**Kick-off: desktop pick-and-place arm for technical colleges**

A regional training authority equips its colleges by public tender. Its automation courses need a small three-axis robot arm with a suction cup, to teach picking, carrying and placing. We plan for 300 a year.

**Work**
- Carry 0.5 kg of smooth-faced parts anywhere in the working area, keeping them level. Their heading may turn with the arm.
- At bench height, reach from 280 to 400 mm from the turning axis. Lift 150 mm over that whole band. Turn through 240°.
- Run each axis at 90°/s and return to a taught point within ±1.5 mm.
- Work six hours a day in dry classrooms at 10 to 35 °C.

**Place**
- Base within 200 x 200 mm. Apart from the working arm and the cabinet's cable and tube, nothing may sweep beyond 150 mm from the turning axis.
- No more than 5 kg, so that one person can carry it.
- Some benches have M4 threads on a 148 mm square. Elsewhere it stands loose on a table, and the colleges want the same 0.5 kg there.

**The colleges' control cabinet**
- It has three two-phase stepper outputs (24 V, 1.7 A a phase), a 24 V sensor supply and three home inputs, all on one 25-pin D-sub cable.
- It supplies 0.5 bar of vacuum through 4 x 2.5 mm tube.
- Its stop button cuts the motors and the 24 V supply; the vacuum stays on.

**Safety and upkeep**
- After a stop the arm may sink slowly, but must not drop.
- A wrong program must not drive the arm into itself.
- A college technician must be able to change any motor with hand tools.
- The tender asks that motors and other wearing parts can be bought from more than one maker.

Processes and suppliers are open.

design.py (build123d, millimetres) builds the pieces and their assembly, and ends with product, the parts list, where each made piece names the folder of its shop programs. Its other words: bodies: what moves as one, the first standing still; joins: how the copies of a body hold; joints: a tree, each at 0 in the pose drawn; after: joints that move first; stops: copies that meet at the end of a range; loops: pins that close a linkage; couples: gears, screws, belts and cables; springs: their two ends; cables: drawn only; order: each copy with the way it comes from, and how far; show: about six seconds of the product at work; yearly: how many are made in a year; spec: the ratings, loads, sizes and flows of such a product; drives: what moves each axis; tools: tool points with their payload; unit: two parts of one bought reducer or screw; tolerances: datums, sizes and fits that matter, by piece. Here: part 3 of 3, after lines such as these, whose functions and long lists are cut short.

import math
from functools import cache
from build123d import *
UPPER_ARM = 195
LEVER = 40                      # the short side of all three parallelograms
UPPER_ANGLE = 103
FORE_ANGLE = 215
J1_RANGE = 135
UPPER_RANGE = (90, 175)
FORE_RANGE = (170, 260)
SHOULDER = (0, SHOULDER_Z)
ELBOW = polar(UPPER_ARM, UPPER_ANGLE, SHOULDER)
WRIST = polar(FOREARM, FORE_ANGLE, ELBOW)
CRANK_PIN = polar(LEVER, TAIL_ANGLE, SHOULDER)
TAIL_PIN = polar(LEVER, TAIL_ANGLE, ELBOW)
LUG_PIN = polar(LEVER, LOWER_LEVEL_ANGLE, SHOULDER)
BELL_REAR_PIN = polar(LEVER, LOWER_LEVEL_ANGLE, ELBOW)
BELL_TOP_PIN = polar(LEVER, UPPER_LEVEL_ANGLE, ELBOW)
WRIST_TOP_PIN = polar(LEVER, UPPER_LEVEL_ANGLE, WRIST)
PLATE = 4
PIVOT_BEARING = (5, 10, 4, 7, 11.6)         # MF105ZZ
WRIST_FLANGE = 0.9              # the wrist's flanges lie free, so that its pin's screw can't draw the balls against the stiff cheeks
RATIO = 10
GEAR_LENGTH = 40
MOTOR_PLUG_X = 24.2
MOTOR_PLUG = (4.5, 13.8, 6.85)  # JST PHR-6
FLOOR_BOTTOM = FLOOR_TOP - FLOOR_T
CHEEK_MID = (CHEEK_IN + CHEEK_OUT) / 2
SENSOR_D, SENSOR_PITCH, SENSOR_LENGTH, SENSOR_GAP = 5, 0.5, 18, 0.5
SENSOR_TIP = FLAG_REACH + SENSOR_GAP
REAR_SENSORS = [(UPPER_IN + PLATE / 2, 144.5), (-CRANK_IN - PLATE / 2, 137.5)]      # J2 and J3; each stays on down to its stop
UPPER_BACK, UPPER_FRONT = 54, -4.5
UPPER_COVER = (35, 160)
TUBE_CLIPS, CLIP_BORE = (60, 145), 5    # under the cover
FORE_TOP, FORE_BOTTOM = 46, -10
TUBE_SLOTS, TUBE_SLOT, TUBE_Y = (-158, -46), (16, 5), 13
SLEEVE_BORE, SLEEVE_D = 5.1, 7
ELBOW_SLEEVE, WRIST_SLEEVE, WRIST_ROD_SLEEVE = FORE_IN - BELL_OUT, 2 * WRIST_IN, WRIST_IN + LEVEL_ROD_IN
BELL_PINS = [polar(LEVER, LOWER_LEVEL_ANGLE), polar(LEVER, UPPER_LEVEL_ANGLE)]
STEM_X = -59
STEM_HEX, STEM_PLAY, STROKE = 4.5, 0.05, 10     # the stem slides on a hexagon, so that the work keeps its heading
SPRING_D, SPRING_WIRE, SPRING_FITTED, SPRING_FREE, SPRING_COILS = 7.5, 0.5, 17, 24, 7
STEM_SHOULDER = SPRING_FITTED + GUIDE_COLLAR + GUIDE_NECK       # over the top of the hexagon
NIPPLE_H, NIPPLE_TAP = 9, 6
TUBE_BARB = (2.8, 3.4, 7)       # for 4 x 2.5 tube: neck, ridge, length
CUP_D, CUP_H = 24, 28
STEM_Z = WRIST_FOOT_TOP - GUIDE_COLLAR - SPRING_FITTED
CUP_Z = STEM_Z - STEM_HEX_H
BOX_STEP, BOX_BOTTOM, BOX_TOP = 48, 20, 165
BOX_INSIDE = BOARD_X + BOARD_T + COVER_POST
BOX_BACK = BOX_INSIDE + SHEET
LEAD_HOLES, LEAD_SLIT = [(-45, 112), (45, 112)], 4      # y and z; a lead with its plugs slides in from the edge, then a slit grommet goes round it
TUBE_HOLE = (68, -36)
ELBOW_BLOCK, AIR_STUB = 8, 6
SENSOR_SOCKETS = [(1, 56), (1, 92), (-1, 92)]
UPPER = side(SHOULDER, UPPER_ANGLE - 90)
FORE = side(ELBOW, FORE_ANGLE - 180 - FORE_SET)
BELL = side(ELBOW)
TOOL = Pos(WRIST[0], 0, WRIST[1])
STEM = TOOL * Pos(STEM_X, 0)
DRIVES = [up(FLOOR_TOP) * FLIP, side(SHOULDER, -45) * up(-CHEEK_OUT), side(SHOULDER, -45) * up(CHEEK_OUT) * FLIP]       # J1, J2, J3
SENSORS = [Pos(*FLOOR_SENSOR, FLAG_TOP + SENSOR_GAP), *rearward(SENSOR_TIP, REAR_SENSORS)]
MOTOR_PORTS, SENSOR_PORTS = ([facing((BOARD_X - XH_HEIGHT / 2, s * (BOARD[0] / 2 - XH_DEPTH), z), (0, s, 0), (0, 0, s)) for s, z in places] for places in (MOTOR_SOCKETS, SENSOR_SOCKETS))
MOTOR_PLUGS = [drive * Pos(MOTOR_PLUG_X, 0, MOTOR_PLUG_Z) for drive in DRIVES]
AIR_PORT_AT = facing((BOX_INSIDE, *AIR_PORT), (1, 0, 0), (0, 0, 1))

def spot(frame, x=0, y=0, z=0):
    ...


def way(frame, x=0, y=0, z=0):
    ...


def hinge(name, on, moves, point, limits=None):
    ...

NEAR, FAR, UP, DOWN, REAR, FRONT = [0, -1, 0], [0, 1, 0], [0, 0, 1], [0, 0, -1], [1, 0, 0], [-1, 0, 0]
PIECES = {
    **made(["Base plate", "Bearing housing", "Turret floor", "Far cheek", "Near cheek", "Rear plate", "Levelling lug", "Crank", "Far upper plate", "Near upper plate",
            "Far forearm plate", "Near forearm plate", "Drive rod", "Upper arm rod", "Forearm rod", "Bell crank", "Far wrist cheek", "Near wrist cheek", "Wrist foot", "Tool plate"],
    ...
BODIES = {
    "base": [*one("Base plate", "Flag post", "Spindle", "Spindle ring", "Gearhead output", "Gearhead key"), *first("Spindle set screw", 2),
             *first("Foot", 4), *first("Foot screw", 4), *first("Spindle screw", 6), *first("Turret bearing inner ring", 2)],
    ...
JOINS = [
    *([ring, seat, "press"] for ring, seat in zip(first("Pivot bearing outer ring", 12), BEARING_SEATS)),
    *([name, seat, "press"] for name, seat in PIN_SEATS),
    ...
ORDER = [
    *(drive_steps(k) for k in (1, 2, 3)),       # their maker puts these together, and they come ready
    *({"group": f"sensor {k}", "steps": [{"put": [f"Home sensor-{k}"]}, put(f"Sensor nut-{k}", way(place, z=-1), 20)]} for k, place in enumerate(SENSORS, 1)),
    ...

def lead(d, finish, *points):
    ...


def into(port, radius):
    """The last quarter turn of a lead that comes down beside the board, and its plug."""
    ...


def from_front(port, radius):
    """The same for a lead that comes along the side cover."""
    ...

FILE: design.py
def shoulder_lead(k, s):
    """From the motor's plug round the back of the housing, and in through a grommet."""
    plug, (y, z) = MOTOR_PLUGS[k], LEAD_HOLES[s > 0]
    out, bend = BOX_BACK + 2, 13
    return lead(3, "black rubber", (spot(plug, z=MOTOR_PLUG[2]), way(plug, z=1)), ((30, s * 76, 119), (0.8, -s * 0.3, -0.3)), ((out, y + 2 * s * bend, z), REAR),
                ((out + bend, y + s * bend, z), (0, -s, 0)), ((out, y, z), FRONT), ((BOX_INSIDE - 2, y, z), FRONT), ((66, s * 55, z - 9), (-0.2, s * 0.6, -0.8)), *into(MOTOR_PORTS[k], 10))


def rear_sensor_lead(k, s):
    """Across the rear box, in front of the air port and over the motor's lead."""
    y, z = REAR_SENSORS[k - 1]
    end = SENSOR_TIP + SENSOR_LENGTH
    return lead(2, "grey rubber", ((end, y, z), REAR), ((end + 8, y + s * 3, z - 8), (0, s * 0.5, -0.9)), ((64, s * 44, 124), (0, s, -0.2)), ((66, s * 60, 111), DOWN), *into(SENSOR_PORTS[k], 6))


def on_link(body, frame, x, y, z, *direction):
    return [body, spot(frame, x, y, z), way(frame, *direction)]


# Supply, all from the cabinet through the D-sub. Its cable and hose run in one conduit, which both cable clamps hold, so that J1's loop pulls on the posts and not on the plug
#   motors: 24 V drivers, 1.7 A a phase; J1, J2 and J3 take four cores each, through the board to their motor sockets. There are no brakes, encoders or fans on the arm.
#   sensors and relays: 24 V, 80 mA, through the board's fuse and diode; each home sensor has its own socket, lamp and input core.
#   stop: the cabinet's stop button, or a loss of mains, cuts this rail and the drivers' supply; the vacuum stays on as long as there is mains.
#           The board's two relays then drop and short the windings of J2 and J3, which resist with up to 1.6 N m: the arm sinks onto its rubber stops, slowly unless it is loaded and far out.
#   vacuum: the cabinet's pump and vent valve, on the air port; 4 x 2.5 tube from there to the stem.
UNDER_UPPER, UNDER_FORE, OVER_FORE = UPPER_BACK - 2.5, FORE_TOP - 2.5, FORE_TOP + 1.5
SHOULDER_LOOP = [([71, -18, 189], [0.3, 1, 0]), ([86, 20, 182], [0, 1, -0.3]), ([71, 36, 173], [-1, 0, -0.3]), ([56, 20, 171], [-0.15, -1, 0.15])]     # J2's slack
CABLES = [
    lead(3, "black rubber", (spot(MOTOR_PLUGS[0], z=MOTOR_PLUG[2]), DOWN), ((MOTOR_PLUG_X + 2, -CHEEK_MID, 68), (0.1, -1, -0.4)), *from_front(MOTOR_PORTS[0], 10)),
    shoulder_lead(1, 1), shoulder_lead(2, -1),
    lead(2, "grey rubber", (spot(SENSORS[0], z=SENSOR_LENGTH), UP), ((22, 52, SENSOR_SOCKETS[0][1]), REAR), *from_front(SENSOR_PORTS[0], 7)),
    rear_sensor_lead(1, 1), rear_sensor_lead(2, -1),
    {"d": 4, "finish": "white silicone", "through": [
        ["turret", spot(AIR_PORT_AT, ELBOW_BLOCK / 2 + 1 + TUBE_BARB[2], 0, -ELBOW_BLOCK / 2), UP], ["turret", [*TUBE_HOLE, BOX_TOP - 4], UP], ["turret", [*TUBE_HOLE, BOX_TOP + 6], UP],
        *(["turret", point, direction] for point, direction in SHOULDER_LOOP), on_link("upper arm", UPPER, UNDER_UPPER, UPPER_COVER[0] + 3, 1, 0, 1, 0.05),
        *(on_link("upper arm", UPPER, UNDER_UPPER, y, 0, 0, 1, 0) for y in TUBE_CLIPS), on_link("upper arm", UPPER, UNDER_UPPER, UPPER_ARM + 5, 0, -0.1, 1, 0),
        on_link("bell crank", BELL, -12, 64, -6, -1, 0, -0.1),
        on_link("forearm", FORE, TUBE_SLOTS[1], OVER_FORE, -TUBE_Y, -0.85, -0.5, 0), on_link("forearm", FORE, TUBE_SLOTS[1] - 16, UNDER_FORE, -TUBE_Y, -1, 0, 0),
        on_link("forearm", FORE, TUBE_SLOTS[0] + 16, UNDER_FORE, -TUBE_Y, -1, 0, 0), on_link("forearm", FORE, TUBE_SLOTS[0], OVER_FORE, -TUBE_Y, -0.8, 0.55, 0),
        on_link("wrist", TOOL, STEM_X - 6, 0, 72, -0.25, 0, -1),
        on_link("stem", STEM, 0, 0, STEM_Z + STEM_SHOULDER + NIPPLE_H + TUBE_BARB[2], 0, 0, -1)]},
]

product = {
    "name": "Three-axis desktop robot arm with suction cup",
    "yearly": 300,
    "pieces": PIECES,
    "bodies": BODIES,
    "joins": JOINS,
    "joints": [
        {"name": "J1", "type": "hinge", "on": "base", "moves": "turret", "at": [0, 0, FLOOR_BOTTOM], "axis": UP, "range": [-J1_RANGE, J1_RANGE]},
        # The controller also keeps 30 to 150 degrees between upper arm and forearm, inside the elbow's stop, which ranges can't say
        {**hinge("J2", "turret", "upper arm", SHOULDER, [a - UPPER_ANGLE for a in UPPER_RANGE]), "after": {"J3": 0}},
        {**hinge("J3", "turret", "crank", SHOULDER, [a - FORE_ANGLE for a in FORE_RANGE]), "after": {"J2": 10}},
        hinge("elbow", "upper arm", "forearm", ELBOW), hinge("crank pin", "crank", "drive rod", CRANK_PIN),
        hinge("bell crank pivot", "upper arm", "bell crank", ELBOW), hinge("lug pin", "turret", "lower rod", LUG_PIN),
        hinge("wrist pivot", "forearm", "wrist", WRIST), hinge("bell crank pin", "bell crank", "upper rod", BELL_TOP_PIN),
        {"name": "stem", "type": "slide", "on": "wrist", "moves": "stem", "at": spot(STEM), "axis": UP, "range": [0, STROKE]},
        *({"name": f"rotor {k}", "type": "hinge", "on": "turret", "moves": f"rotor {k}", "at": spot(drive, z=-GEAR_LENGTH), "axis": axis}
          for k, drive, axis in zip((1, 2, 3), DRIVES, (UP, NEAR, NEAR))),
    ],
    "loops": [{"between": pair, "at": [p[0], 0, p[1]], "axis": NEAR}
              for pair, p in ((["drive rod", "forearm"], TAIL_PIN), (["lower rod", "bell crank"], BELL_REAR_PIN), (["upper rod", "wrist"], WRIST_TOP_PIN))],
    "couples": [{"follows": f"rotor {k}", "drive": f"J{k}", "ratio": ratio, "between": [f"Gearhead sun-{k}", f"Gearhead output-{k}"], "unit": True}
                for k, ratio in ((1, -RATIO), (2, RATIO), (3, RATIO))],
    "stops": [{"joint": "stem", "at": 0, "between": ["Hose nipple-1", "Stem guide-1"]}, {"joint": "stem", "at": STROKE, "between": ["Stem-1", "Stem guide-1"]}],
    "springs": [{"copy": "Stem spring-1", "from": ["stem", spot(STEM, z=STEM_Z)], "to": ["wrist", spot(STEM, z=STEM_Z + SPRING_FITTED)]}],
    # 0.45 N m holding and 0.36 N m running, through 10:1 at 90%
    "drives": [{"joint": f"J{k}", "by": [f"Motor stator-{k}", f"Motor rotor-{k}"], "rated": 3.2, "peak": 4.0, "speed": 90, "brake": False} for k in (1, 2, 3)],
    "tools": [{"on": "Suction cup-1", "at": spot(STEM, z=CUP_Z - CUP_H), "payload_kg": 0.5}],      # on its feet out to 400 mm; for more, the base is bolted down by its bench holes
    # What sets the end room of the wrist's bearings
    "tolerances": {
        **{name: {"datums": [[0, LEVER / 2, 0], [0, 0, s * PLATE / 2], [*BELL_PINS[1], s * PLATE / 2]],
                  "features": [{"at": [PIVOT_BEARING[4] / 2, 0, s * (PLATE - WRIST_FLANGE)], "place": 0.03}]}
           for name, s in (("Near wrist cheek", 1), ("Far wrist cheek", -1))},
        "Wrist sleeve": {"datums": [[(SLEEVE_BORE + SLEEVE_D) / 4, 0, 0], [0, 0, WRIST_SLEEVE / 2]],
                         "features": [{"at": [(SLEEVE_BORE + SLEEVE_D) / 4, 0, WRIST_SLEEVE], "place": 0.05}]}},
    "cables": CABLES,
    "order": ORDER,
    "show": [
        {"move": {"J1": -30, "J2": 50, "J3": 15}, "seconds": 1.0},                                             # down onto the work
        {"move": {"J2": 52, "stem": 6}, "seconds": 0.3}, {"move": {"J2": 50, "stem": 0}, "seconds": 0.3},      # the stem yields, the cup takes hold
        {"move": {"J2": 5, "J3": -35}, "seconds": 0.9}, {"move": {"J1": 60}, "seconds": 1.6},                  # lift and swing
        {"move": {"J2": 50, "J3": 15}, "seconds": 0.9}, {"move": {"J1": 0, "J2": 0, "J3": 0}, "seconds": 1.2}],    # set down and return
    "spec": {
        "grams": 4300,
        "volts": 24,
        "mates": [["Base plate-1", "holes 148"]],       # the bench's four bolts
        "flows": [{"of": "air", "bar": 0.5, "in": spot(STEM, z=CUP_Z - CUP_H + 1), "out": spot(STEM, z=STEM_Z + STEM_SHOULDER + NIPPLE_H + TUBE_BARB[2] - 1), "bore": 1.5}]},
}
